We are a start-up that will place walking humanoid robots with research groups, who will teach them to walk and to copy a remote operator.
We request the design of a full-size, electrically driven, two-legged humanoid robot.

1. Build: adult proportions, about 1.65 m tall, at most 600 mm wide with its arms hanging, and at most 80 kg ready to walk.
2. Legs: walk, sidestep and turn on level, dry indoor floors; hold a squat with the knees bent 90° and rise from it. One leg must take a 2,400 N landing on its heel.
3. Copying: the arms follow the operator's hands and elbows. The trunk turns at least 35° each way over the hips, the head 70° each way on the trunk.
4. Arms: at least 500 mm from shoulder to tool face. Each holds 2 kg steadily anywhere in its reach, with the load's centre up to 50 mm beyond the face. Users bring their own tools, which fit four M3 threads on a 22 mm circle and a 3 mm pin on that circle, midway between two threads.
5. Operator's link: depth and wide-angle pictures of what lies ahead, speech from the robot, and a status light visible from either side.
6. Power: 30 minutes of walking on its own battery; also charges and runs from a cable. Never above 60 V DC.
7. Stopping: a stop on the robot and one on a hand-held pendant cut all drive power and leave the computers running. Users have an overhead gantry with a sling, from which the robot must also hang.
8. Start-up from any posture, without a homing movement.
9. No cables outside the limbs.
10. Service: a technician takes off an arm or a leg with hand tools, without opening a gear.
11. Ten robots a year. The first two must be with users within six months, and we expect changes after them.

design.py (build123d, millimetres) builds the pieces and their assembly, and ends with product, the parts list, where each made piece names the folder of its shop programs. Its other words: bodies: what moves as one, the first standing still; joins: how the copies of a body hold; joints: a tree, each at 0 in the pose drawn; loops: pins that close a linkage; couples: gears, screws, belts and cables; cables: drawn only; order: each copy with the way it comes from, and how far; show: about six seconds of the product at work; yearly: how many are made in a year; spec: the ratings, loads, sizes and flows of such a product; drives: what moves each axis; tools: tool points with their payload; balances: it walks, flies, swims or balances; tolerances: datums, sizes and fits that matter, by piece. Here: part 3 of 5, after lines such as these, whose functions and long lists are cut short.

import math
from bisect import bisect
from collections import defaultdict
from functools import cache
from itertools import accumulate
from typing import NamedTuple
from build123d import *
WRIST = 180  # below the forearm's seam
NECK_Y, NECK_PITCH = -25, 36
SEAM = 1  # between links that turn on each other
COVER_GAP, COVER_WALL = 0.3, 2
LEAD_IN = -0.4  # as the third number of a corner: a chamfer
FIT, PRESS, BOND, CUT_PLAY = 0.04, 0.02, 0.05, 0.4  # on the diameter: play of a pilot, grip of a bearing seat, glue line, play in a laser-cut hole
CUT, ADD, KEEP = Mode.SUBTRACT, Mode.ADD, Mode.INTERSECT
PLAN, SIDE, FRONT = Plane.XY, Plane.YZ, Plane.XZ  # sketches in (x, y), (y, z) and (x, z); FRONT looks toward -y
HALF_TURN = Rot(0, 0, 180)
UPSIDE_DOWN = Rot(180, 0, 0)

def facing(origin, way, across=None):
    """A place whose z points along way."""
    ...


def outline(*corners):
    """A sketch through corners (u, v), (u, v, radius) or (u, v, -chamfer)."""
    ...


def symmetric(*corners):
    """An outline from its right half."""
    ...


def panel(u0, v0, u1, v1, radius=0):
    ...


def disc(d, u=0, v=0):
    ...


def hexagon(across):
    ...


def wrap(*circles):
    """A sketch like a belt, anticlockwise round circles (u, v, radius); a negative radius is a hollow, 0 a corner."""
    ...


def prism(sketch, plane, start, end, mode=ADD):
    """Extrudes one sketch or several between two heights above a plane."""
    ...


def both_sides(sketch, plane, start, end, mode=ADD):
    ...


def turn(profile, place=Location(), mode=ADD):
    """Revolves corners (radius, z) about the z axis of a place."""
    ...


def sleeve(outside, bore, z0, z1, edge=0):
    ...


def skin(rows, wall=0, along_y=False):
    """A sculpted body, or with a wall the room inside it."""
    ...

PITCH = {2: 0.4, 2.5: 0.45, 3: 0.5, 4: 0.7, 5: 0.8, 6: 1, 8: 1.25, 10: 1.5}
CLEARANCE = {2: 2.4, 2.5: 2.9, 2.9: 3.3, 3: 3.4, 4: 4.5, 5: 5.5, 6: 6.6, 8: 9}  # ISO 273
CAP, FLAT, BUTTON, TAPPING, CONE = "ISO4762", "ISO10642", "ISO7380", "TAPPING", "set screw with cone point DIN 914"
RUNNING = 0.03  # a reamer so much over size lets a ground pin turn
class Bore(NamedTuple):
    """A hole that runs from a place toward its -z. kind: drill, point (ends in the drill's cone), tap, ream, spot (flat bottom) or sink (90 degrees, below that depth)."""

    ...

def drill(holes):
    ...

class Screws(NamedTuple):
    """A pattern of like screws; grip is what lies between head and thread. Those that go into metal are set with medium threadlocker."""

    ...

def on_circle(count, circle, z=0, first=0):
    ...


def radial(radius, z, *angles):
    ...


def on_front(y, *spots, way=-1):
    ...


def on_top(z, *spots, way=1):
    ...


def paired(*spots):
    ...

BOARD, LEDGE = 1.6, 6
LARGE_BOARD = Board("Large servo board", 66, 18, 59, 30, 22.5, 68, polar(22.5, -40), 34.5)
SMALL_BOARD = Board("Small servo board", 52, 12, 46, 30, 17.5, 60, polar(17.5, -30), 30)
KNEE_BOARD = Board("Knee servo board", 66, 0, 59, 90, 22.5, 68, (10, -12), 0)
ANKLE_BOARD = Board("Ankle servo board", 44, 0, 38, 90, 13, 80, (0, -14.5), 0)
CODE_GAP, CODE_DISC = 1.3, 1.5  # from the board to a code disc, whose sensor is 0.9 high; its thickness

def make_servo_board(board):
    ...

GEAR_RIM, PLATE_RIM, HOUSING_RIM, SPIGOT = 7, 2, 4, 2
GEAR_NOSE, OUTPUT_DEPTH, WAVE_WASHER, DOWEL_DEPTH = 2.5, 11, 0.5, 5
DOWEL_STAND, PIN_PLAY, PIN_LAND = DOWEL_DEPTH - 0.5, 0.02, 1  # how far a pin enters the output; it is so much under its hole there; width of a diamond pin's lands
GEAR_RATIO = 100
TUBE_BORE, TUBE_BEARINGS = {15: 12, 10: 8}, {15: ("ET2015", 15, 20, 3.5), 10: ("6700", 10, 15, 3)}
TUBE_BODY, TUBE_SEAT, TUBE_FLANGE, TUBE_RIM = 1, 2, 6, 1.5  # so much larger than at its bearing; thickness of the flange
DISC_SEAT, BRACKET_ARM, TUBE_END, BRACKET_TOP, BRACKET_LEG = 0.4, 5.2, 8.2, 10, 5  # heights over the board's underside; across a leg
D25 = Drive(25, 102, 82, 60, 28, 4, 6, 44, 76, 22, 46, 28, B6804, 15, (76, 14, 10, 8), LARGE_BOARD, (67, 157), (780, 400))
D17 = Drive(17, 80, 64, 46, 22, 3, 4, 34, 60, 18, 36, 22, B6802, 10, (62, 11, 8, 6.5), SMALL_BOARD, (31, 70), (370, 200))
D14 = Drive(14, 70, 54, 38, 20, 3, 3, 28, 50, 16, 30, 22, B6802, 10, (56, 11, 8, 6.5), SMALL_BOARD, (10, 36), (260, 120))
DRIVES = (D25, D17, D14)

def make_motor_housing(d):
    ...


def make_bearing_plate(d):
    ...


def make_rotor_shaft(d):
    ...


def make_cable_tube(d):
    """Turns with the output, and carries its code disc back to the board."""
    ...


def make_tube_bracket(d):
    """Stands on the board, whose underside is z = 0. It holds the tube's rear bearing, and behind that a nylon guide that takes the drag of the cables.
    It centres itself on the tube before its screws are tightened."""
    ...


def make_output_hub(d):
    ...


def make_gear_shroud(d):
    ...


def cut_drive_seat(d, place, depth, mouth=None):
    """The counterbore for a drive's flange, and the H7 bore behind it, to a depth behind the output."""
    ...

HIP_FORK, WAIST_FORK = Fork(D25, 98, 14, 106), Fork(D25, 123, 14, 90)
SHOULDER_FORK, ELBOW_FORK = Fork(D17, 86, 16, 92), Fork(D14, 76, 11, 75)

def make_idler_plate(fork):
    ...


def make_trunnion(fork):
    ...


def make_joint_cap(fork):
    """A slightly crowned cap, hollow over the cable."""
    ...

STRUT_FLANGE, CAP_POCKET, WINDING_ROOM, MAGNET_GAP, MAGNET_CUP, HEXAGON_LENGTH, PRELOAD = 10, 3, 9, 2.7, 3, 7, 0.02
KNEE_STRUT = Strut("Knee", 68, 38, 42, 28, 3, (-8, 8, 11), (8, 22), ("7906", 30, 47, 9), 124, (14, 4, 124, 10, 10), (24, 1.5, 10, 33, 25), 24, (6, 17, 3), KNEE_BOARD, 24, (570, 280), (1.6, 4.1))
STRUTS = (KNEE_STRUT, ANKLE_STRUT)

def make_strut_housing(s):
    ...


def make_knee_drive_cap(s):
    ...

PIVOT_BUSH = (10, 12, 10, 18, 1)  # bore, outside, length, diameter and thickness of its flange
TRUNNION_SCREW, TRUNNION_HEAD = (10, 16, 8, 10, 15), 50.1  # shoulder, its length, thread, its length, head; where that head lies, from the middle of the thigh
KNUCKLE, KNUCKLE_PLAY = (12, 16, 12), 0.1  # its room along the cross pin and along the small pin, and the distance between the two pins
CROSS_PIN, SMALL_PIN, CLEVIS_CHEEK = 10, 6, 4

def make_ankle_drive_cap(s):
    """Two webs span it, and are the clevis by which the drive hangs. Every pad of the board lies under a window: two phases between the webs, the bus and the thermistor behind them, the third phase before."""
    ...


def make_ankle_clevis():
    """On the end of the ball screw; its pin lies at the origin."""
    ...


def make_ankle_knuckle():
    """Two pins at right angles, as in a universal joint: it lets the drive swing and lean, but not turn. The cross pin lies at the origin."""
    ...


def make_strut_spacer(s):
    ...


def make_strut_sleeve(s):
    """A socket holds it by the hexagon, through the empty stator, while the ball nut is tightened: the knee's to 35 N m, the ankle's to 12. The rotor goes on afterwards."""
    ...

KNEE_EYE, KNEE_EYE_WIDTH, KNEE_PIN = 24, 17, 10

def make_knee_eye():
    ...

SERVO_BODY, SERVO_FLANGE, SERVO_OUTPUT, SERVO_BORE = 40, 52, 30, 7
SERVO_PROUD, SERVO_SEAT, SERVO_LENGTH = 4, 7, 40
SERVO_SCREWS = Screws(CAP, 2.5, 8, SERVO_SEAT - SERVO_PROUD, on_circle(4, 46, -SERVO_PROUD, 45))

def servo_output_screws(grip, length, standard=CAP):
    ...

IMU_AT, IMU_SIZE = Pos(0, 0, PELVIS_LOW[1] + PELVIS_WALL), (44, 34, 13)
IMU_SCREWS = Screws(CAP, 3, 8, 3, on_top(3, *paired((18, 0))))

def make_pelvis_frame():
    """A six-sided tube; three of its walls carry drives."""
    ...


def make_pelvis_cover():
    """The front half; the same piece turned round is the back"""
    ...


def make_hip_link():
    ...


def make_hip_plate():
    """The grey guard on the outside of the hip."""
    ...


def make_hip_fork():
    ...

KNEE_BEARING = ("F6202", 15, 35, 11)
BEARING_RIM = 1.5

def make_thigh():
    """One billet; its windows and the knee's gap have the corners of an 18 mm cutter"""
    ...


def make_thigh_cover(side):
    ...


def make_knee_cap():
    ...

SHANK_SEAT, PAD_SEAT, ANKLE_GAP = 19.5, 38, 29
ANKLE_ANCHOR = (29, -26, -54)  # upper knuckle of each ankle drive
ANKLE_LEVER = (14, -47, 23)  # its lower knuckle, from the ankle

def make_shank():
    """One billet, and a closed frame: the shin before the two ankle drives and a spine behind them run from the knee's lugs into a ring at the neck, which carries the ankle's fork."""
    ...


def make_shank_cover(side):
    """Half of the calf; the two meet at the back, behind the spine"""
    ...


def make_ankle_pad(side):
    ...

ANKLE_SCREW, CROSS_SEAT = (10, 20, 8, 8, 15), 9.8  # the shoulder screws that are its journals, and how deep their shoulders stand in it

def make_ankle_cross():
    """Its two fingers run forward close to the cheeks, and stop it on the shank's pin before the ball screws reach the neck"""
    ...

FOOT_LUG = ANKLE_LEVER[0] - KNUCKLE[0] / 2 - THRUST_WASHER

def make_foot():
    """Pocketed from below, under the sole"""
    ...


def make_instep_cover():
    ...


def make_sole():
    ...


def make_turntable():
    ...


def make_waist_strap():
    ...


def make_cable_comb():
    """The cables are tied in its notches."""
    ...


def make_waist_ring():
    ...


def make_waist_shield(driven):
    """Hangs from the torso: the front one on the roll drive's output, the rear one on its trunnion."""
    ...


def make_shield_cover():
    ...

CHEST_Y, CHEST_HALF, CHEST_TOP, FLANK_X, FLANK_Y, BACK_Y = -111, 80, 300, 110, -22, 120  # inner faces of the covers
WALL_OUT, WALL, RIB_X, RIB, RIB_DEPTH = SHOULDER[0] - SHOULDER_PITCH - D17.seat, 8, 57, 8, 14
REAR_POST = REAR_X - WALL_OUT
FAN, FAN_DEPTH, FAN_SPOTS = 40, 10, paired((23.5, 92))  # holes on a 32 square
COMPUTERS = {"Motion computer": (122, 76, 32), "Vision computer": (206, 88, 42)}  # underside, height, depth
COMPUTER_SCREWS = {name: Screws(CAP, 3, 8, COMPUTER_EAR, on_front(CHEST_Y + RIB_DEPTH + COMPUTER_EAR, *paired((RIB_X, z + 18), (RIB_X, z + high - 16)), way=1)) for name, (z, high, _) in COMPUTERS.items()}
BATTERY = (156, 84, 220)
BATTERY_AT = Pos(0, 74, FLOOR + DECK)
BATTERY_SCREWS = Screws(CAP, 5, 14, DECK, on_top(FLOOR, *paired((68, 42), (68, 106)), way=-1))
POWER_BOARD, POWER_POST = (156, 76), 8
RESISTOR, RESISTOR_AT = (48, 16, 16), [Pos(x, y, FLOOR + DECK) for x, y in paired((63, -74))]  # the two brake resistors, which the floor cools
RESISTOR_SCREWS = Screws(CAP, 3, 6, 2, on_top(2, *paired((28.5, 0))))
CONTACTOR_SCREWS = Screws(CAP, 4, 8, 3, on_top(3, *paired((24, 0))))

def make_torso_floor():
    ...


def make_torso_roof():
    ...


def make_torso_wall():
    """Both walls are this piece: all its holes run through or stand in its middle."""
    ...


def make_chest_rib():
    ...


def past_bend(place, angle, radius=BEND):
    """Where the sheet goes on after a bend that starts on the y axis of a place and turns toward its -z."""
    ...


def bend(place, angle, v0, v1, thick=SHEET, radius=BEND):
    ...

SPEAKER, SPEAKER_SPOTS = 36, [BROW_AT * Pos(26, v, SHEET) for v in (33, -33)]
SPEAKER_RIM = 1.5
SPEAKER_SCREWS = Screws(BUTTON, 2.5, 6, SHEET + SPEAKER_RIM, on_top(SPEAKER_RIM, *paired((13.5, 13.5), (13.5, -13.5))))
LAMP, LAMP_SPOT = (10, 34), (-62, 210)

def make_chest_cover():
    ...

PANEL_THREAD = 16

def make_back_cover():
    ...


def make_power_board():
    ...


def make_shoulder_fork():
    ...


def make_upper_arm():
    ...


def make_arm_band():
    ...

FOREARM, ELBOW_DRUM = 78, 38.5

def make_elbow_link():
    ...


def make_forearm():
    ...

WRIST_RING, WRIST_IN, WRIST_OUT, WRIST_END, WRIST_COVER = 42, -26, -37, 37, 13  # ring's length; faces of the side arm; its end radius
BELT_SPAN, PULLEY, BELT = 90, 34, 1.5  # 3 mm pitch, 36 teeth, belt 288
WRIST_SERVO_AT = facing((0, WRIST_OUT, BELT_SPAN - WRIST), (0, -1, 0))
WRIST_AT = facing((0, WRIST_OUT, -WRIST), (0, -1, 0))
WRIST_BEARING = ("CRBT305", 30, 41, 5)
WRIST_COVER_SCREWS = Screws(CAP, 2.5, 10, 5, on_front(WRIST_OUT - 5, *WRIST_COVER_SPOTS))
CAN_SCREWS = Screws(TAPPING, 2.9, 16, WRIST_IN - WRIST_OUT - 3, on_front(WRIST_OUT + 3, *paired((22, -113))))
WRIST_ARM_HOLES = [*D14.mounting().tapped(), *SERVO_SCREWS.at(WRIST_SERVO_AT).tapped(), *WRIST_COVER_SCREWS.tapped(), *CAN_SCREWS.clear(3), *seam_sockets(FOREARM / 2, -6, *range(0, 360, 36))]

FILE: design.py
def wrist_side(less=0, top=-22):
    return wrap((0, -WRIST, WRIST_END - less), (31 - less, -120, 0), (26, top - 4, 4 - less / 2), (-26, top - 4, 4 - less / 2), (less - 31, -120, 0))


def make_wrist_arm():
    """The servo has play in its bore, and slides on its screws to tension the belt."""
    loose, seat = SERVO_BODY / 2 + 0.3, (WRIST_BEARING[2] + BOND) / 2
    with BuildPart() as part:
        turn(sleeve(FOREARM, 0, -WRIST_RING, -SEAM, -0.6))
        prism(wrist_side(), FRONT, -WRIST_IN, -WRIST_OUT)
        prism(panel(-40, -60, 40, -29), FRONT, -WRIST_OUT, 50, CUT)
        cut_drive_seat(D14, Location(), D14.length + 2)
        turn([(0, 0), (SERVO_FLANGE / 2 + 0.5, 0), (SERVO_FLANGE / 2 + 0.5, -SERVO_SEAT), (loose, -SERVO_SEAT), (loose, -12), (0, -12)], WRIST_SERVO_AT, CUT)
        turn([(0, 0), (seat + 0.3, 0), (seat, -0.3), (seat, -WRIST_BEARING[3]), (18.5, -WRIST_BEARING[3]), (18.5, -12), (0, -12)], WRIST_AT, CUT)
        drill(WRIST_ARM_HOLES)
    return part.part


def make_belt_cover():
    with BuildPart() as part:
        prism(wrist_side(1, -30), FRONT, -WRIST_OUT, WRIST_COVER - WRIST_OUT)
        fillet(part.faces().sort_by(Axis.Y)[0].edges(), 3)
        prism(wrap((0, -WRIST, 22), (0, BELT_SPAN - WRIST, 22)), FRONT, -WRIST_OUT, WRIST_COVER - WRIST_OUT - 1.5, CUT)
        prism(panel(-16, -62, 16, -36, 4), FRONT, -WRIST_OUT, WRIST_COVER - WRIST_OUT - 1.5, CUT)
        drill(WRIST_COVER_SCREWS.clear(WRIST_COVER - 5))
    return part.part


def make_motor_can():
    """Covers the forearm's motor and the wrist's servo."""
    r, top, end = FOREARM / 2 - 0.5, -WRIST_RING - COVER_GAP, -124
    with BuildPart() as part:
        turn([(0, end), (r, end, 14), (r, top), (0, top)])
        with BuildPart(mode=CUT):
            turn([(0, end + COVER_WALL), (r - COVER_WALL, end + COVER_WALL, 12), (r - COVER_WALL, top), (0, top)])
            CAN_SCREWS.bosses(8, -22, 0, CUT)
        prism(panel(-50, -140, 50, 0), FRONT, -WRIST_IN, 50, CUT)
        drill(CAN_SCREWS.tapped())
    return part.part


BARREL, BARREL_END, FLANGE_Y = 37, 47, 12
FLANGE_AT = facing((-31, FLANGE_Y, 0), (-1, 0, 0))
BARREL_AT = facing((0, 0, 0), (0, 1, 0))
PULLEY_SCREWS = servo_output_screws(4, 10)
STUB_AT = Pos(0, 0, WRIST) * WRIST_AT
BARREL_SCREWS = Screws(FLAT, 2.5, 8, COVER_WALL, [BARREL_AT * seat for seat in radial(BARREL - 0.2, WRIST_IN + 5, 60, -60)])
WRIST_CORE_HOLES = [*PULLEY_SCREWS.at(STUB_AT).tapped(), *SERVO_SCREWS.at(FLANGE_AT).tapped(), *BARREL_SCREWS.tapped(), Bore(STUB_AT, 10, 20)]


def make_wrist_core():
    """The stub that turns in the side arm, and the ring that holds the flange's servo."""
    face, seat = WRIST_IN + SEAM, FLANGE_AT.position.X + SERVO_SEAT
    with BuildPart() as part:
        turn([(0, WRIST_OUT + 0.1), (15, WRIST_OUT + 0.1, LEAD_IN), (15, WRIST_OUT + 5), (17, WRIST_OUT + 5), (17, face), (BARREL - COVER_WALL - 0.2, face), (BARREL - COVER_WALL - 0.2, face + 8), (0, face + 8)], BARREL_AT)
        prism(panel(-50, -40, seat, 40), FRONT, -50, 50, CUT)
        prism(wrap((FLANGE_Y, 0, SERVO_FLANGE / 2), (face + 8, 24.5, 0), (face + 8, -24.5, 0)), SIDE, seat, seat + 8)
        prism(disc(SERVO_BODY), FLANGE_AT, -20, 0, CUT)
        drill(WRIST_CORE_HOLES)
    return part.part


def make_wrist_shell():
    face, flat = WRIST_IN + SEAM, FLANGE_AT.position.X + SERVO_SEAT
    with BuildPart() as part:
        turn([(0, face), (BARREL, face, 1.5), (BARREL, BARREL_END, 22), (0, BARREL_END)], BARREL_AT)
        prism(panel(-50, -40, flat - 2.5, 40), FRONT, -60, 60, CUT)
        with BuildPart(mode=CUT):
            turn([(0, face), (BARREL - COVER_WALL, face), (BARREL - COVER_WALL, BARREL_END - COVER_WALL, 20), (0, BARREL_END - COVER_WALL)], BARREL_AT)
            prism(panel(-50, -40, flat - 0.3, 40), FRONT, -60, 60, CUT)
        prism(disc(SERVO_FLANGE + 1), FLANGE_AT, -16, 0, CUT)
        prism(panel(BARREL - 0.5, face - 1, BARREL + 1, BARREL_END - 22), PLAN, -0.4, 0.4, CUT)
        drill(BARREL_SCREWS.clear(1))
    return part.part


# ---------------------------------------------------------------- neck and head; their origin lies on the pitch axis
NECK_BASE, NECK_PLATE = 14, (12, 19)
NECK_PITCH_AT = facing((NECK_PLATE[1] + SERVO_SEAT, 0, 0), (1, 0, 0))
NECK_SCREWS = servo_output_screws(5, 10).at(Pos(0, 0, -NECK_PITCH))
NECK_THREADS = [hole._replace(depth=NECK_PLATE[1] - NECK_PLATE[0]) for hole in SERVO_SCREWS.at(NECK_PITCH_AT).tapped()]  # through the plate
NECK_HOLES = [*NECK_SCREWS.clear(NECK_BASE - 5), *NECK_THREADS, Bore(Pos(0, 0, -NECK_PITCH) * UPSIDE_DOWN, SERVO_BORE + 2, NECK_BASE - 8, "spot")]


def make_neck_post():
    low = -NECK_PITCH
    with BuildPart() as part:
        prism(wrap((0, 0, 20), (NECK_PLATE[1], -20, 0), (NECK_PLATE[1], 20, 0)), PLAN, low - 1, low + NECK_BASE)
        prism(wrap((0, 0, SERVO_FLANGE / 2), (-20, low + NECK_BASE, 0), (20, low + NECK_BASE, 0)), SIDE, *NECK_PLATE)
        prism(panel(-26, -4, 4, 4, 3.5), PLAN, low + NECK_BASE - 8, low + NECK_BASE, CUT)
        prism(disc(SERVO_BODY), SIDE, 0, 30, CUT)
        prism(disc(SERVO_OUTPUT + FIT), PLAN, low - 1, low, CUT)
        drill(NECK_HOLES)
    return part.part


# Rows run from the back of the head to the face; their first number is -y.
SKULL = ((-91, 22, 68, 100, 2.4, 2.4), (-85, 40, 58, 110, 2.6, 2.6), (-57, 56, 44, 120, 2.8, 2.6), (-7, 61, 28, 125, 3.2, 2.8), (53, 62, 22, 122, 3.4, 2.8), (83, 60, 23, 111, 3.2, 2.8),
         (96, 54, 28, 100, 3, 2.8), (102, 42, 38, 86, 2.8, 2.8))
BROW = ((-63, 26, 80, 114, 3, 3), (-7, 40, 76, 130, 4, 3.5), (63, 44, 76, 132, 4, 4), (93, 43, 80, 125, 4, 4), (99, 40, 84, 121, 4, 4))
TEMPLES = ((-83, 56, 68, 88, 2.6, 2.6), (-75, 69, 59, 104, 3, 2.6), (-49, 75, 47, 114, 3.6, 2.8), (3, 73, 35, 114, 4, 2.8), (35, 71, 29, 107, 4, 2.8), (49, 65, 30, 95, 3.6, 2.6), (55, 50, 38, 80, 3, 2.4))
FACE_Y, BULKHEAD_Y, BRACKET, BRACKET_BACK, CHEEK_X = -59, -53, 3, 57, (34, 52)
BRACKET_BEND, HEAD_SEAM = 4, 1  # the seam takes up the scatter of the bracket's two bends
EYES, EYE, EYE_Y, EYE_CAMERA, WINDOW, WINDOW_Z = paired((34, 55)), (19, 33), -94, 16, (72, 25, 2), 103
DEPTH_CAMERA = (64, 18, 16)
HEAD_SCREWS = servo_output_screws(BRACKET, 8).at(NECK_PITCH_AT)
FACE_SCREWS = Screws(TAPPING, 2.9, 9.5, BRACKET, on_front(BULKHEAD_Y + BRACKET, *paired((14, 36), (14, 78)), way=1))
SKULL_SCREWS = Screws(CAP, 3, 10, 5, on_front(BRACKET_BACK + 5, *paired((12, 76)), way=1))


def head_body():
    with BuildPart() as body:
        for rows in (SKULL, BROW, TEMPLES):
            add(skin(rows, 0, True))
    return body.part


def head_room():
    with BuildPart() as body:
        add(skin(SKULL[1:-1], 2.5, True))
    return body.part


def oval(x, z, more=0):
    rise = (EYE[1] - EYE[0]) / 2
    return wrap((x, z - rise, EYE[0] / 2 + more), (x, z + rise, EYE[0] / 2 + more))


def make_eye_window():
    with BuildPart() as part:
        prism(oval(0, 0), PLAN, 0, WINDOW[2])
    return part.part


def make_face():
    front = -BROW[-1][0]
    with BuildPart() as part:
        add(head_body())
        prism(panel(-80, 0, 80, 140), FRONT, -FACE_Y + HEAD_SEAM / 2, 120, KEEP)
        with BuildPart(mode=CUT):
            add(head_room())
            prism([*(oval(x, z, 4) for x, z in EYES), panel(-40, WINDOW_Z - 14, 40, 140)], FRONT, 75, 120, CUT)
        FACE_SCREWS.bosses(8, -47, -BRACKET)
        prism([oval(x, z, 1.5) for x, z in EYES], FRONT, -EYE_Y, 120, CUT)
        prism([disc(EYE_CAMERA + 0.3, *eye) for eye in EYES], FRONT, 73, 120, CUT)
        prism(panel(-WINDOW[0] / 2 - 0.2, WINDOW_Z - WINDOW[1] / 2 - 0.2, WINDOW[0] / 2 + 0.2, WINDOW_Z + WINDOW[1] / 2 + 0.2, 8), FRONT, -front - WINDOW[2], 120, CUT)
        prism(panel(-DEPTH_CAMERA[0] / 2 - 0.2, WINDOW_Z - DEPTH_CAMERA[1] / 2 - 0.2, DEPTH_CAMERA[0] / 2 + 0.2, WINDOW_Z + DEPTH_CAMERA[1] / 2 + 0.2, 4), FRONT, 73, 120, CUT)
        drill(FACE_SCREWS.tapped())
    return part.part


def make_brow_window():
    with BuildPart() as part:
        prism(panel(-WINDOW[0] / 2, -WINDOW[1] / 2, WINDOW[0] / 2, WINDOW[1] / 2, 7.8), PLAN, 0, WINDOW[2])
    return part.part


def make_skull():
    with BuildPart() as part:
        with BuildPart():
            prism(wrap((0, 1, 25), (53, 60, 0), (-55, 40, 0), (-53, -4, -26)), SIDE, -CHEEK_X[1], CHEEK_X[1])
            fillet(edges().filter_by(lambda edge: abs(edge.center().X) > CHEEK_X[1] - 1 and edge.center().Z < 35), 9)
        add(head_body())
        prism(panel(-80, -60, 80, 140), FRONT, -100, -FACE_Y - HEAD_SEAM / 2, KEEP)
        with BuildPart(mode=CUT):
            add(head_room())
            SKULL_SCREWS.bosses(11, -5, 40, CUT)
        prism(outline((-83, -50), (67, -50), (51, 56), (-63, 44)), SIDE, -CHEEK_X[0], CHEEK_X[0], CUT)
        prism(wrap((0, 0, 19), (33, 50, 0), (-27, 50, 0)), SIDE, 3 - CHEEK_X[1], CHEEK_X[1] - 3, CUT)
        drill(SKULL_SCREWS.clear(30))
    return part.part


LEG_AT = facing((NECK_PITCH_AT.position.X, 0, 0), (1, 0, 0))
BRACKET_FLAT = (BULKHEAD_Y + BRACKET + BRACKET_BEND, BRACKET_BACK - BRACKET - BRACKET_BEND)  # between its bends
BULKHEAD_HINGE, TAIL_HINGE = LEG_AT * Pos(BRACKET_FLAT[0], 0, 0) * HALF_TURN, LEG_AT * Pos(BRACKET_FLAT[1], 0, 0)


def make_head_bracket():
    """A leg on the pitch servo, with a flange at each end for face and skull."""
    (front, back), (bulkhead, tail) = BRACKET_FLAT, (past_bend(hinge, 90, BRACKET_BEND) for hinge in (BULKHEAD_HINGE, TAIL_HINGE))
    with BuildPart() as part:
        prism(wrap((0, 0, 17), (27, 60, 0), (back, 68, 0), (back, 84, 0), (front, 84, 0), (front, 30, 0), (-32, 30, 0)), LEG_AT, 0, BRACKET)
        prism([disc(8), panel(-33, 44, 12, 72, 6)], LEG_AT, 0, BRACKET, CUT)
        bend(BULKHEAD_HINGE, 90, -84, -30, BRACKET, BRACKET_BEND)
        prism(outline((0, -84), (44, -84, 4), (44, -30, 4), (0, -30)), bulkhead, 0, BRACKET)
        prism(panel(10, -68, 34, -46, 6), bulkhead, 0, BRACKET, CUT)
        bend(TAIL_HINGE, 90, 68, 84, BRACKET, BRACKET_BEND)
        prism(outline((0, 68), (40, 68, 4), (40, 84, 4), (0, 84)), tail, 0, BRACKET)
        drill([*HEAD_SCREWS.clear(), *FACE_SCREWS.clear(), *(Bore(seat * Pos(0, 0, -5), 4.2, BRACKET) for seat in SKULL_SCREWS.seats)])
    return part.part


# ---------------------------------------------------------------- bought parts, to their catalogue sizes
def make_turned(*profiles, holes=()):
    with BuildPart() as part:
        for profile in profiles:
            turn(profile)
        if holes:
            drill(holes)
    return part.part


HEADS = {CAP: {2: (3.8, 2, 1.5), 2.5: (4.5, 2.5, 2), 3: (5.5, 3, 2.5), 4: (7, 4, 3), 5: (8.5, 5, 4), 6: (10, 6, 5)},  # diameter, height, key
         BUTTON: {2.5: (4.7, 1.5, 1.5), 3: (5.7, 1.65, 2), 4: (7.6, 2.2, 2.5), 5: (9.5, 2.75, 3), 6: (10.5, 3.3, 4)},
         FLAT: {2.5: (5.6, 0, 1.5), 3: (6.72, 0, 2), 4: (8.96, 0, 2.5), 5: (11.2, 0, 3)}, TAPPING: {2.9: (5.5, 2.4, 2)}}


def make_screw(standard, d, length):
    across, high, key = HEADS[standard][d]
    head = {FLAT: [(across / 2, 0), (d / 2, (d - across) / 2)], CAP: [(across / 2, high), (across / 2, 0), (d / 2, 0)]}.get(standard)
    with BuildPart() as part:
        turn([(0, high), *(head or [(across / 4, high), (across / 2, high / 3), (across / 2, 0), (d / 2, 0)]), (d / 2, -length), (0, -length)])
        prism(hexagon(key), PLAN, high - 0.45 * d, high, CUT)
    return part.part


def make_set_screw(d, length, point=0.45):
    with BuildPart() as part:
        turn([(0, 0), (d / 2, 0), (d / 2, -length, -point), (0, -length)])
        prism(hexagon(d / 2), PLAN, -d / 2, 0, CUT)
    return part.part


def make_nut(d, across, high):
    with BuildPart() as part:
        prism(hexagon(across), PLAN, 0, high)
        prism(disc(d), PLAN, 0, high, CUT)
    return part.part


def make_shoulder_screw(d, shoulder, thread, length, head):
    with BuildPart() as part:
        turn([(0, 4), (head / 2, 4, -0.5), (head / 2, 0), (d / 2 - 0.01, 0), (d / 2 - 0.01, -shoulder), (thread / 2, -shoulder), (thread / 2, -shoulder - length), (0, -shoulder - length)])
        prism(hexagon(5), PLAN, 1, 4, CUT)
    return part.part


def make_bearing_ring(bearing, outer):
    name, bore, outside, width = bearing
    split = bore + (0.45 if bearing is WRIST_BEARING else 0.32) * (outside - bore)
    rim = [sleeve(outside + 3, outside, width - BEARING_RIM, width)] if outer and name.startswith("F") else []
    return make_turned(sleeve(outside, split + 0.1, 0, width) if outer else sleeve(split, bore, 0, width), *rim)


def make_gear_case(d):
    """Circular spline and the outer ring of the crossed roller bearing, with its lip seal."""
    rim = GEAR_RIM - d.gear
    holes = [*(Bore(seat, CLEARANCE[d.bolt], GEAR_RIM) for seat in d.mounting().seats), *(Bore(seat, CLEARANCE[3], GEAR_RIM) for seat in d.ties().seats)]
    return make_turned([(d.output / 2 + 0.05, -GEAR_NOSE), (d.body / 2, -GEAR_NOSE), (d.body / 2, rim), (d.flange / 2, rim), (d.flange / 2, -d.gear), (d.stator / 2, -d.gear),
                        (d.stator / 2, SPIGOT + 0.3 - d.gear), (d.output / 2 + 0.05, SPIGOT + 0.3 - d.gear)], holes=holes)


def gear_output_holes(d):
    return [Bore(seat, d.out_bolt, OUTPUT_DEPTH - 2 * PITCH[d.out_bolt] + 1, "tap") for seat in on_circle(6, d.out_circle)]


def make_gear_output(d):
    """Flexspline, on the inner ring of that bearing, with its H7 bore and the recess for the tube's flange."""
    r, bore, recess = d.output / 2, (d.tube + TUBE_SEAT) / 2, (d.tube + TUBE_FLANGE) / 2 + 0.25
    return make_turned([(recess, 0), (r, 0), (r, 3 - d.gear), (r - 1, 3 - d.gear), (r - 1, -OUTPUT_DEPTH), (bore, -OUTPUT_DEPTH), (bore, -TUBE_RIM), (recess, -TUBE_RIM)],
                       holes=[*gear_output_holes(d), *(Bore(place, d.pin, DOWEL_DEPTH) for place in d.dowels)])

def make_locating_pin(d, length, diamond, tapped):
    """Its nose enters a gear's output. A diamond nose keeps two lands, toward +x and -x, and flanks at 30 degrees behind them. A tapped pin slides; the shank of a plain one is pressed in."""
    r, floor, slope = (d - PIN_PLAY) / 2, DOWEL_STAND + 1, math.tan(math.radians(30))
    ridge = PIN_LAND / 2 + r * slope
    shank = [(r, length, -0.3), (1.25, length), (1.25, floor), (0, floor)] if tapped else [(r, DOWEL_STAND), (d / 2, DOWEL_STAND), (d / 2, length, -0.3), (0, length)]
    with BuildPart() as part:
        turn([(0, 0), (r, 0, -0.3), *shank])
        if diamond:
            prism(disc(2 * d) - symmetric((0, -ridge), (ridge / slope, 0), (0, ridge)), PLAN, 0, DOWEL_STAND, CUT)
    return part.part


def make_stator(across, bore, top, stack):
    """Laminations between their end windings."""
    return make_turned([(bore / 2, top), (across / 2 - 2, top), (across / 2 - 2, top - 3), (across / 2 - BOND / 2, top - 3), (across / 2 - BOND / 2, top - stack + 3),
                        (across / 2 - 2, top - stack + 3), (across / 2 - 2, top - stack), (bore / 2, top - stack)])


def servo_case_holes():
    return [Bore(seat, CLEARANCE[2.5], SERVO_SEAT - SERVO_PROUD) for seat in SERVO_SCREWS.seats]


def make_servo_case():
    body, bore = SERVO_BODY / 2 - FIT / 2, SERVO_OUTPUT / 2 + 0.05
    return make_turned([(bore, -SERVO_PROUD), (SERVO_FLANGE / 2, -SERVO_PROUD), (SERVO_FLANGE / 2, -SERVO_SEAT), (body, -SERVO_SEAT), (body, -SERVO_LENGTH, -1), (SERVO_BORE / 2, -SERVO_LENGTH),
                        (SERVO_BORE / 2, -12.1), (bore, -12.1)], holes=servo_case_holes())


SERVO_THREADS = [Bore(seat, 3, 8, "tap") for seat in servo_output_screws(0, 0).seats]
SERVO_DOWEL = Bore(Pos(11, 0, 0), 3, 5)  # clocks a hand on the tool flange


def make_ball_screw(s):
    """Its shoulder is z = 0, with the threaded end below, two spanner flats above, and a tapped hole in its tail."""
    d, _, length, thread, end = s.screw
    with BuildPart() as part:
        turn([(0, length), (d / 2, length, -0.5), (d / 2, 0), (thread / 2, 0), (thread / 2, -end), (0, -end)])
        both_sides(panel(-d, 0, d, 6), SIDE, d / 2 - 1, d, CUT)
        drill(s.stop_screw().tapped())
    return part.part


def make_ball_nut(s):
    """Its shoulder is z = 0, with the threaded nose above, and two spanner flats below."""
    (size, _, nose, body, length), bore = s.nut, s.screw[0] / 2 + 0.03
    with BuildPart() as part:
        turn([(bore, nose), (size / 2, nose), (size / 2, 0), (body / 2, 0), (body / 2, -length, -1), (bore, -length)])
        both_sides(panel(-body, -length, body, 7 - length), SIDE, body / 2 - 1.5, body, CUT)
    return part.part


CLIP = (8, 16, 1)  # DIN 6799: groove, outside, thickness


def make_cross_pin(half):
    """half: from its middle to each groove."""
    r, groove, wide = CROSS_PIN / 2, CLIP[0] / 2, CLIP[2] + 0.05
    side = [(r, half), (groove, half), (groove, half + wide), (r, half + wide), (r, half + 3, -0.5), (0, half + 3)]
    return make_turned([*side, *((p[0], -p[1], *p[2:]) for p in reversed(side))])


def make_clip():
    with BuildPart() as part:
        turn(sleeve(CLIP[1], CLIP[0], 0, CLIP[2]))
        prism(panel(0, -3.5, CLIP[1], 3.5), PLAN, 0, CLIP[2], CUT)
    return part.part


def make_speaker_frame():
    r = SPEAKER / 2
    with BuildPart() as part:
        prism(panel(-r, -r, r, r, -4), PLAN, 0, SPEAKER_RIM)
        turn([(0, -12), (11, -12), (r - 3.03, -5), (r - 3.03, 0), (0, 0)])
        prism(disc(23), PLAN, -1, SPEAKER_RIM, CUT)
        drill(SPEAKER_SCREWS._replace(grip=SPEAKER_RIM).clear())
    return part.part


def make_pulley():
    """Its flange keeps the belt on."""
    return make_turned([(5, 0), (PULLEY / 2, 0), (PULLEY / 2, 7), (PULLEY / 2 + 2, 7), (PULLEY / 2 + 2, 7.8), (5, 7.8)], holes=PULLEY_SCREWS.clear(3.8))


def make_belt():
    with BuildPart() as part:
        for r, mode in ((PULLEY / 2 + BELT, ADD), (PULLEY / 2, CUT)):
            prism(wrap((0, -WRIST, r), (0, BELT_SPAN - WRIST, r)), FRONT, 0.7 - WRIST_OUT, 6.7 - WRIST_OUT, mode)
    return part.part


def make_block(size, radius=3, holes=()):
    with BuildPart() as part:
        prism(panel(-size[0] / 2, -size[1] / 2, size[0] / 2, size[1] / 2, radius), PLAN, 0, size[2])
        if holes:
            drill(holes)
    return part.part


def make_eared(size, span, screws):
    """A case on a foot plate that takes the screws."""
    with BuildPart() as part:
        prism(panel(-size[0] / 2, -size[1] / 2, size[0] / 2, size[1] / 2, 3), PLAN, 0, size[2])
        prism(panel(-span / 2, -size[1] / 2, span / 2, size[1] / 2, 3), PLAN, 0, screws.grip)
        drill(screws.clear())
    return part.part


def computer_at(name):
    z, high, _ = COMPUTERS[name]
    return facing((0, CHEST_Y + RIB_DEPTH, z + high / 2), (0, 1, 0))


def make_fan():
    with BuildPart() as part:
        prism(panel(-FAN / 2, -FAN / 2, FAN / 2, FAN / 2, 3), PLAN, -FAN_DEPTH, 0)
        prism(disc(FAN - 2), PLAN, 2 - FAN_DEPTH, 0, CUT)
        prism([Rot(0, 0, 90 * k) * outline((11, 2), (18, 2), (13, 13), (2, 18), (2, 11)) for k in range(4)], PLAN, -FAN_DEPTH, 0, CUT)
        prism([disc(20)], PLAN, 2 - FAN_DEPTH, -1)
        prism([Rot(0, 0, 360 * k / 7) * outline((8, -3), (18, -1), (17, 5), (8, 2)) for k in range(7)], PLAN, -6, -2)
        drill([Bore(seat, CLEARANCE[3], FAN_DEPTH) for seat in on_top(0, *paired((16, 16), (16, -16)))])
    return part.part


def make_lamp():
    with BuildPart() as part:
        prism(panel(-LAMP[0] / 2, -LAMP[1] / 2, LAMP[0] / 2, LAMP[1] / 2, 2), PLAN, -8, 0)
        prism(panel(-LAMP[0] / 2 - 1.5, -LAMP[1] / 2 - 1.5, LAMP[0] / 2 + 1.5, LAMP[1] / 2 + 1.5, 3), PLAN, 0, 2)
    return part.part


def make_lifting_eye():
    with BuildPart() as part:
        turn([(0, 6), (8, 6), (10, 0), (4, 0), (4, -13), (0, -13)])
        with Locations(facing((0, 0, 18), (1, 0, 0))):
            Torus(14, 4)
    return part.part


def make_post(length, stud):
    """A hexagon spacer, tapped M3 at its top, with a stud below."""
    with BuildPart() as part:
        prism(hexagon(5.5), PLAN, 0, length)
        prism(disc(3), PLAN, -stud, 0)
        prism(disc(3), PLAN, length - 7, length, CUT)
    return part.part


# ---------------------------------------------------------------- the pieces
PIECES, MAKERS = {}, {}
SILVER, BLACK, GREY, PALE = "aluminium", "#1b1b1d paint", "#7d7e84 plastic", "#a2a3a2 plastic"
ALLOY, SOFT_ALLOY, SHEET_ALLOY, STEEL, BRONZE = "aluminium 7075-T6", "aluminium 6061-T6", "aluminium 5052-H32", "alloy steel 42CrMo4", "phosphor bronze"


def made(name, material, finish, maker, *sizes, folder=None, **more):
    PIECES[name] = {"folder": folder or name.lower().replace(" ", "_"), "material": material, "finish": finish, **more}
    MAKERS[name] = lambda: maker(*sizes)
    return name


def bought(name, sold_as, maker, *sizes, **more):
    PIECES[name] = {"bought": sold_as, **more}
    MAKERS[name] = lambda: maker(*sizes)
    return name


def threads(holes):
    return [{"male": False, "d": h.d, "pitch": PITCH[h.d], "from": tuple(h.place.position), "to": tuple((h.place * Pos(0, 0, -h.depth)).position)} for h in holes]


def thread(male, d, z0, z1, pitch=None):
    return [{"male": male, "d": d, "pitch": pitch or PITCH[d], "from": (0, 0, z0), "to": (0, 0, z1)}]


def bearing_pieces(bearing, sold_as=None, grams=None):
    for outer, ring in ((True, "outer"), (False, "inner")):
        more = {"material": "steel", "finish": "steel", "grams": grams[not outer]} if grams else {}
        bought(f"Bearing {bearing[0]} {ring}", sold_as or f"BEARING {bearing[0]}", make_bearing_ring, bearing, outer, **more)


def motor_pieces(tag, m, top, rating, grams):
    name = f"frameless brushless motor {m.stator} x {m.stack}, 48 V, {rating}, with thermistor"
    bought(f"Stator {tag}", name, make_stator, m.stator, m.rotor + 1, top, m.stack, material="copper", finish="copper", grams=round(0.78 * grams))
    bought(f"Rotor {tag}", name, make_turned, sleeve(m.rotor, m.drum, top - m.stack + 3, top - 3), material="steel", finish="blackened steel", grams=round(0.22 * grams))


def encoder_ring(d, on_tube):
    """A code disc. Its poles are so narrow that their field dies away within 2 mm: the disc on the board's other side doesn't reach its sensor.
    The rotor's stands on the shoulder of the shaft, the output's on the shoulder of the tube: these set the air gaps."""
    r, bore = d.board.code_disc / 2, d.tube if on_tube else d.bearing[1] - 1
    if on_tube:
        face, hub = DISC_SEAT - BOARD - CODE_GAP, d.board.bore / 2 - 0.3
        profile = [(bore / 2, 0), (hub, 0), (hub, face), (r, face), (r, face - CODE_DISC), (bore / 2, face - CODE_DISC)]
    else:
        face = d.back + 0.5 + CODE_GAP - d.ledge
        profile = [(bore / 2, 0), (bore / 2, face), (r, face), (r, face + CODE_DISC), (bore / 2 + 1.5, face + CODE_DISC), (bore / 2 + 1.5, 0)]
    return bought(f"Encoder ring {bore:g}", f"axial nonius code disc {2 * r:g}, 32 and 31 pole pairs on a steel hub, bore {bore:g} H6", make_turned, profile, material="steel", finish="blackened steel", grams=round(r * r / 36))


for d, rating in zip(DRIVES, ("1.2 N m rated, 3.3 peak", "0.45 N m rated, 1.4 peak", "0.27 N m rated, 0.8 peak")):
    gear = f"strain wave reducer size {d.size}, {GEAR_RATIO}:1, hollow, with sealed crossed roller output bearing"
    bought(f"Gear case {d.size}", gear, make_gear_case, d, material="steel", finish="steel", grams=round(0.55 * d.grams[0]))
    bought(f"Flexspline {d.size}", gear, make_gear_output, d, material="steel", finish="steel", grams=round(0.28 * d.grams[0]), threads=threads(gear_output_holes(d)))
    bought(f"Wave generator {d.size}", gear, make_turned, sleeve(d.output - 2.4, d.bearing[1] - 1, 3 - d.gear, -OUTPUT_DEPTH - 1), material="steel", finish="steel", grams=round(0.17 * d.grams[0]))
    motor_pieces(d.size, d, -d.winding, rating, d.grams[1])
    bearing_pieces(d.bearing)
    bought(f"Wave washer {d.bearing[2]}", f"bearing preload wave washer {d.bearing[2]}, 1.5 high when free", make_turned, sleeve(d.bearing[2] - 0.3, d.bearing[2] - 4, 0, WAVE_WASHER),
           material="spring steel", finish="steel", grams=0.4)
    made(f"Motor housing {d.size}", SOFT_ALLOY, SILVER, make_motor_housing, d)
    made(f"Bearing plate {d.size}", SOFT_ALLOY, SILVER, make_bearing_plate, d)
    made(f"Rotor shaft {d.size}", STEEL, "steel", make_rotor_shaft, d)
    made(f"Cable tube {d.size}", SOFT_ALLOY, SILVER, make_cable_tube, d)
    made(f"Output hub {d.size}", ALLOY, SILVER, make_output_hub, d)
for d in (D25, D17):
    bearing_pieces(TUBE_BEARINGS[d.tube], "thin ball bearing {}, {} x {} x {}".format(*TUBE_BEARINGS[d.tube]), (1.4, 0.8) if d is D25 else (0.9, 0.5))
    made(f"Tube bracket {d.tube}", SOFT_ALLOY, SILVER, make_tube_bracket, d)
for fork in (HIP_FORK, SHOULDER_FORK, ELBOW_FORK):
    made(f"Idler plate {fork.drive.size}", SOFT_ALLOY, BLACK if fork is HIP_FORK else SILVER, make_idler_plate, fork)
    if fork is not ELBOW_FORK:
        made(f"Trunnion {fork.drive.bearing[1]}", STEEL, "steel", make_trunnion, fork)
for s in STRUTS:
    ball_screw, (size, pitch, nose, *_), (stop, washer, thick) = f"ball screw {s.screw[0]} x {s.screw[1]}, ends machined to order, with threaded nut", s.nut, s.stop
    bought(f"{s.name} screw", ball_screw, make_ball_screw, s, material="steel", finish="steel", grams=round(0.55 * s.grams[1]), threads=thread(True, s.screw[3], 0, -s.screw[4]) + threads(s.stop_screw().tapped()))
    bought(f"{s.name} nut", ball_screw, make_ball_nut, s, material="steel", finish="steel", grams=round(0.45 * s.grams[1]), threads=thread(True, size, 0, nose, pitch))
    bought(f"{s.name} stop washer", f"heavy washer DIN 7349 M{stop}", make_turned, sleeve(washer, stop + 0.4, 0, thick), material="steel", finish="steel", grams=round(washer * washer * thick / 190, 1))
    bought(f"{s.name} sensor magnet", f"diametral sensor magnet in a steel cup {s.hollow + 1} x {MAGNET_CUP}, 24 mT at 2 mm", make_turned, sleeve(s.hollow + 1 - BOND, 0, -MAGNET_CUP, 0),
           material="steel", finish="steel", grams=round(s.hollow ** 2 / 50))
    motor_pieces(s.name.lower(), s, -s.winding, "{} N m rated, {} peak".format(*s.torque), s.grams[0])
    bearing_pieces(s.bearing, f"angular contact ball bearing {s.bearing[0]}, {s.bearing[1]} x {s.bearing[2]} x {s.bearing[3]}", (30, 20) if s is KNEE_STRUT else (11, 7))
    made(f"{s.name} drive housing", SOFT_ALLOY, SILVER, make_strut_housing, s)
    made(f"{s.name} drive cap", ALLOY, SILVER, make_knee_drive_cap if s is KNEE_STRUT else make_ankle_drive_cap, s)
    made(f"{s.name} drive spacer", SOFT_ALLOY, SILVER, make_strut_spacer, s)
    made(f"{s.name} drive sleeve", ALLOY, SILVER, make_strut_sleeve, s, threads=thread(False, size, 0.5 - s.mouth, nose + 3.5 - s.mouth, pitch))
bearing_pieces(KNEE_BEARING, "flanged ball bearing 15 x 35 x 11, sealed", (31, 15))
bearing_pieces(WRIST_BEARING, "crossed roller bearing 30 x 41 x 5", (11, 7))
SERVO = "hollow geared servo actuator 40 x 40, 100:1, 48 V, 3.5 N m rated, 9 peak, with driver and encoders"
bought("Servo case", SERVO, make_servo_case, material="aluminium", finish=SILVER, grams=160)
bought("Servo output", SERVO, lambda: make_turned(sleeve(SERVO_OUTPUT, SERVO_BORE, -12, 0), holes=[*SERVO_THREADS, SERVO_DOWEL]), material="steel", finish="steel", grams=35, threads=threads(SERVO_THREADS))
for name, (across, shoulder, size, length, head) in {"Knee pivot screw": (15, 15, 10, 12, 19), "Ankle pivot screw": ANKLE_SCREW, "Trunnion screw": TRUNNION_SCREW}.items():
    bought(name, f"low head shoulder screw {across} x {shoulder}, M{size}, with locking patch", make_shoulder_screw, across, shoulder, size, length, head, material="steel", finish="blackened steel",
           grams=round(across * across * (shoulder + length) / 160), threads=thread(True, size, -shoulder, -shoulder - length))
bought("Trunnion bush", "flanged bronze bush with PTFE lining {} x {} x {}, flange {} x {}".format(*PIVOT_BUSH), make_turned, sleeve(PIVOT_BUSH[1] + 2 * PRESS, PIVOT_BUSH[0] + 0.01, PIVOT_BUSH[4] - PIVOT_BUSH[2], 0),
       sleeve(PIVOT_BUSH[3], PIVOT_BUSH[0] + 0.01, 0, PIVOT_BUSH[4]), material="bronze", finish="bronze", grams=4)
for name, washer, x, face in (("Anchor pin", "Anchor spacer", ANKLE_ANCHOR[0], SHANK_SEAT), ("Lever pin", "Lever spacer", ANKLE_LEVER[0], FOOT_LUG)):
    half, thick = x + KNUCKLE[0] / 2, x - KNUCKLE[0] / 2 - face
    bought(name, f"hinge pin {CROSS_PIN} x {2 * half + 6:g}, hardened and ground m6, with two grooves for E-clips", make_cross_pin, half, material="steel", finish="steel", grams=round(1.23 * (half + 3)))
    bought(washer, f"hardened washer {CROSS_PIN} x 16 x {thick:g}", make_turned, sleeve(16, CROSS_PIN + 0.1, 0, thick), material="steel", finish="steel", grams=thick)
bought("Pin clip", f"DIN6799 {CLIP[0]}", make_clip)
bought("Eye bush", "bronze bush 10 x 12 x 15, reamed after pressing", make_turned, sleeve(12 + 2 * PRESS, KNEE_PIN + RUNNING, 1, 16), material="bronze", finish="bronze", grams=5)  # its bore is sized last, in the eye
bought("Pulley", "timing pulley GT3 3 mm, 36 teeth, for belts 6 wide, one flange, bored to order", make_pulley, material="aluminium", finish=SILVER, grams=14)
bought("Belt", "timing belt GT3 288-3MGT, 6 wide", make_belt, material="rubber", finish="black rubber", grams=5)
bought("Set screw M4x6", "ISO4026 M4x6", make_set_screw, 4, 6)
bought("Nut M2.5", "ISO4032 M2.5", make_nut, 2.5, 5, 2)
bought("Nut M3", "ISO4032 M3", make_nut, 3, 5.5, 2.4)
bought("Nut M8", "ISO4032 M8", make_nut, 8, 13, 6.8)
bought("Clinch nut", "CLINCH M3", make_turned, sleeve(6.3, 3, 0, 1.5), sleeve(4.2, 3, -0.9, 0))
bought("Board post", f"hexagon spacer M3 x {POWER_POST}, male and female", make_post, POWER_POST, 5, material="brass", finish="brass", grams=2, threads=thread(True, 3, 0, -5) + thread(False, 3, POWER_POST, POWER_POST - 7))
bought("Cover post", f"hexagon spacer M3 x {REAR_POST:g}, male and female", make_post, REAR_POST, 6, material="brass", finish="brass", grams=4, threads=thread(True, 3, 0, -6) + thread(False, 3, REAR_POST, REAR_POST - 7))
bought("Inertial unit", "six-axis inertial measurement unit, CAN FD, 9 to 60 V 0.5 W", make_eared, (26, *IMU_SIZE[1:]), IMU_SIZE[0], IMU_SCREWS, material="aluminium", finish="#c8671e paint", grams=35)
for (name, (_, high, deep)), watts, grams in zip(COMPUTERS.items(), (25, 40), (380, 620)):
    bought(name, f"embedded computer in a finned case, 12 V {watts} W, CAN FD and Ethernet", make_eared, (104, high, deep), 124, COMPUTER_SCREWS[name].at(computer_at(name).inverse()), material="aluminium", finish=BLACK, grams=grams)
BATTERY_THREADS = [Bore(BATTERY_AT.inverse() * hole.place, 5, 11, "tap") for hole in BATTERY_SCREWS.tapped()]
bought("Battery", "lithium-ion battery pack 13S, 48 V 10 Ah, 60 A, in a closed case with M5 inserts, with protection board, thermistor and remote on/off input", make_block, BATTERY, 6, BATTERY_THREADS, material="ABS", finish="black plastic", grams=2600, threads=threads(BATTERY_THREADS))
bought("Contactor", "DC contactor 48 V 100 A, coil 12 V 2 W", make_eared, (38, 30, 44), 58, CONTACTOR_SCREWS, material="PA6", finish="black plastic", grams=150)
bought("Brake resistor", "wire-wound resistor in an aluminium case, 6.8 ohm 50 W, with a thermal switch that opens at 130 C", make_eared, RESISTOR, 65, RESISTOR_SCREWS, material="aluminium", finish="#b8963c paint", grams=30)
bought("Fan", "fan 40 x 10, 12 V 1 W", make_fan, material="PBT", finish="black plastic", grams=15)
SPEAKER_NAME = "loudspeaker 36, 8 ohm 2 W"
bought("Speaker frame", SPEAKER_NAME, make_speaker_frame, material="ABS", finish="black plastic", grams=18)
bought("Speaker cone", SPEAKER_NAME, make_turned, [(0, -1), (11.5, -1), (11.5, 1.5), (5, 0.5), (0, 1.5)], material="PP", finish="white plastic", grams=1)
bought("Status lamp", "LED lamp with green diffuser, 12 V 0.5 W", make_lamp, material="PC", finish="#35e070 plastic", grams=4)
bought("Stop button", "emergency stop button 16, two breaking contacts, 24 V 2 A", make_turned, [(0, -22), (PANEL_THREAD / 2, -22), (PANEL_THREAD / 2, 0), (11, 0), (11, 3), (7, 3), (7, 11), (15, 11), (15, 19, 5), (0, 19)],
       material="PA6", finish="#d8202a plastic", grams=25, threads=thread(True, PANEL_THREAD, 0, -10, 1))
bought("Main switch", "latching push switch 16, 60 V 0.5 A", make_turned, [(0, -22), (PANEL_THREAD / 2, -22), (PANEL_THREAD / 2, 0), (9, 0), (9, 2, -1), (0, 2)],
       material="steel", finish="steel", grams=15, threads=thread(True, PANEL_THREAD, 0, -10, 1))
for name, use in (("Charge socket", "60 V 15 A, for charger and tether"), ("Pendant socket", "24 V 2 A, for the operator's stop pendant or its bridging plug")):
    bought(name, f"panel socket 16, keyed, {use}", make_turned, [(0, -14), (PANEL_THREAD / 2, -14), (PANEL_THREAD / 2, 0), (10, 0), (10, 5), (6, 5), (6, 1), (0, 1)],
           material="brass", finish="chrome", grams=18, threads=thread(True, PANEL_THREAD, 0, -10, 1))
bought("Panel nut", "panel nut M16 x 1, 19 across flats", make_nut, PANEL_THREAD, 19, 3, material="brass", finish="chrome", grams=3, threads=thread(False, PANEL_THREAD, 0, 3, 1))
bought("Lifting eye", "eye bolt DIN 580 M8", make_lifting_eye, material="steel", finish="steel", grams=60, threads=thread(True, 8, 0, -13))
bought("Eye camera", "USB camera with wide-angle lens, 16 across, 5 V 1 W", make_turned, [(0, 0), (EYE_CAMERA / 2, 0), (EYE_CAMERA / 2, 17, -1), (6, 17), (4, 19), (0, 19.5)], material="ABS", finish="black plastic", grams=14)
bought("Depth camera", "stereo depth camera, USB, 5 V 2 W", make_block, DEPTH_CAMERA, 4, material="aluminium", finish=BLACK, grams=40)

for board in (LARGE_BOARD, SMALL_BOARD, KNEE_BOARD, ANKLE_BOARD):
    made(board.name, "FR4", "green", make_servo_board, board)
made("Power board", "FR4", "green", make_power_board)
made("Hip shroud", SOFT_ALLOY, BLACK, make_gear_shroud, D25, folder="gear_shroud_25")
made("Waist shroud", SOFT_ALLOY, SILVER, make_gear_shroud, D25, folder="gear_shroud_25")
made("Shoulder shroud", SOFT_ALLOY, SILVER, make_gear_shroud, D17, folder="gear_shroud_17")
made("Knee eye", STEEL, "steel", make_knee_eye)
made("Ankle clevis", STEEL, "steel", make_ankle_clevis)
made("Ankle knuckle", BRONZE, "bronze", make_ankle_knuckle)
made("Ankle cross", STEEL, "steel", make_ankle_cross)
made("Pelvis frame", ALLOY, BLACK, make_pelvis_frame)
made("Hip link", ALLOY, BLACK, make_hip_link)
made("Hip fork", ALLOY, SILVER, make_hip_fork)
made("Thigh", ALLOY, SILVER, make_thigh)
made("Shank", ALLOY, SILVER, make_shank)
made("Foot", ALLOY, SILVER, make_foot)
made("Sole", "rubber", "black rubber", make_sole)
made("Turntable", ALLOY, SILVER, make_turntable)
made("Waist strap", ALLOY, BLACK, make_waist_strap)
made("Cable comb", SHEET_ALLOY, SILVER, make_cable_comb)
made("Waist ring", ALLOY, BLACK, make_waist_ring)
made("Front shield", ALLOY, SILVER, make_waist_shield, True)
made("Rear shield", ALLOY, SILVER, make_waist_shield, False)
made("Torso floor", SOFT_ALLOY, SILVER, make_torso_floor)
made("Torso roof", SOFT_ALLOY, SILVER, make_torso_roof)
made("Torso wall", SOFT_ALLOY, SILVER, make_torso_wall)
made("Chest rib", SOFT_ALLOY, SILVER, make_chest_rib)
made("Chest cover", SHEET_ALLOY, "#a6a9a4 paint", make_chest_cover)
made("Back cover", SHEET_ALLOY, "#b9bab3 paint", make_back_cover)
made("Shoulder fork", ALLOY, SILVER, make_shoulder_fork)
made("Upper arm", ALLOY, SILVER, make_upper_arm)
made("Elbow link", ALLOY, SILVER, make_elbow_link)
made("Forearm", ALLOY, SILVER, make_forearm)
made("Wrist arm", ALLOY, SILVER, make_wrist_arm)
made("Wrist core", ALLOY, SILVER, make_wrist_core)
made("Neck post", ALLOY, SILVER, make_neck_post)
made("Head bracket", SHEET_ALLOY, SILVER, make_head_bracket)
made("Brow window", "acrylic", "#101012 plastic", make_brow_window)
made("Eye window", "acrylic", "#101012 plastic", make_eye_window)
made("Pelvis cover", "PA12", GREY, make_pelvis_cover)
made("Hip plate", "PA12", GREY, make_hip_plate)
made("Hip cap", "PA12", GREY, make_joint_cap, HIP_FORK)
made("Knee cap", "PA12", GREY, make_knee_cap)
made("Instep cover", "PA12", GREY, make_instep_cover)
made("Shield cover", "PA12", GREY, make_shield_cover)
made("Shoulder cap", "PA12", "#6e6f73 plastic", make_joint_cap, SHOULDER_FORK)
made("Elbow cap", "PA12", "#96989e plastic", make_joint_cap, ELBOW_FORK)
made("Arm band", "PA12", GREY, make_arm_band)
made("Belt cover", "PA12", GREY, make_belt_cover)
made("Motor can", "PA12", GREY, make_motor_can)
made("Wrist shell", "PA12", GREY, make_wrist_shell)
made("Face", "PA12", "#8b8b93 plastic", make_face)
made("Skull", "PA12", "#8b8b93 plastic", make_skull)
HANDS = {1: "left", -1: "right"}
for side, hand in HANDS.items():
    made(f"Thigh cover {hand}", "PA12", "#6e6f73 plastic", make_thigh_cover, side)
    made(f"Shank cover {hand}", "PA12", PALE, make_shank_cover, side)
    made(f"Ankle pad {hand}", "PA12", GREY, make_ankle_pad, side)

POSE = {"left hip pitch": 12, "left hip roll": -11, "left hip yaw": -22, "left knee": 12, "left ankle pitch": 1.5, "left ankle roll": 6.9,
        "right hip pitch": 7, "right hip roll": 3, "right hip yaw": 14, "right knee": 51, "right ankle pitch": -15.5,
        "left shoulder pitch": 8, "left shoulder roll": 13, "left arm yaw": -21, "left elbow": 11, "left wrist": -90,
        "right shoulder pitch": 24, "right shoulder roll": 5, "right arm yaw": -19, "right elbow": 17, "right wrist": -90, "neck yaw": 7, "neck pitch": -4}
# name: range, degrees a second; the controller also keeps the limbs apart
AXES = {"waist yaw": ((-42, 42), 286), "waist roll": ((-20, 20), 286), "neck yaw": ((-80, 80), 200), "neck pitch": ((-30, 45), 200),
        "hip pitch": ((-40, 87), 336), "hip roll": ((-45, 55), 336), "hip yaw": ((-50, 60), 336), "knee": ((0, 110), 400), "ankle pitch": ((-25, 50), 400), "ankle roll": ((-12, 12), 336),
        "shoulder pitch": ((-60, 170), 300), "shoulder roll": ((-10, 130), 300), "arm yaw": ((-90, 90), 300), "elbow": ((0, 130), 300), "forearm yaw": ((-90, 90), 300),
        "wrist": ((-100, 100), 240), "flange": ((-170, 170), 240)}

# ---------------------------------------------------------------- where each copy stands, what holds it, and when it goes in
PLACES, BODIES = defaultdict(list), defaultdict(list)
LINKS, BOARDS, TUBES = {}, {}, {}  # sites that the cables need
JOINS, JOINTS, LOOPS, COUPLES, MOTORS, TOOLS, CABLES = [], [], [], [], [], [], []
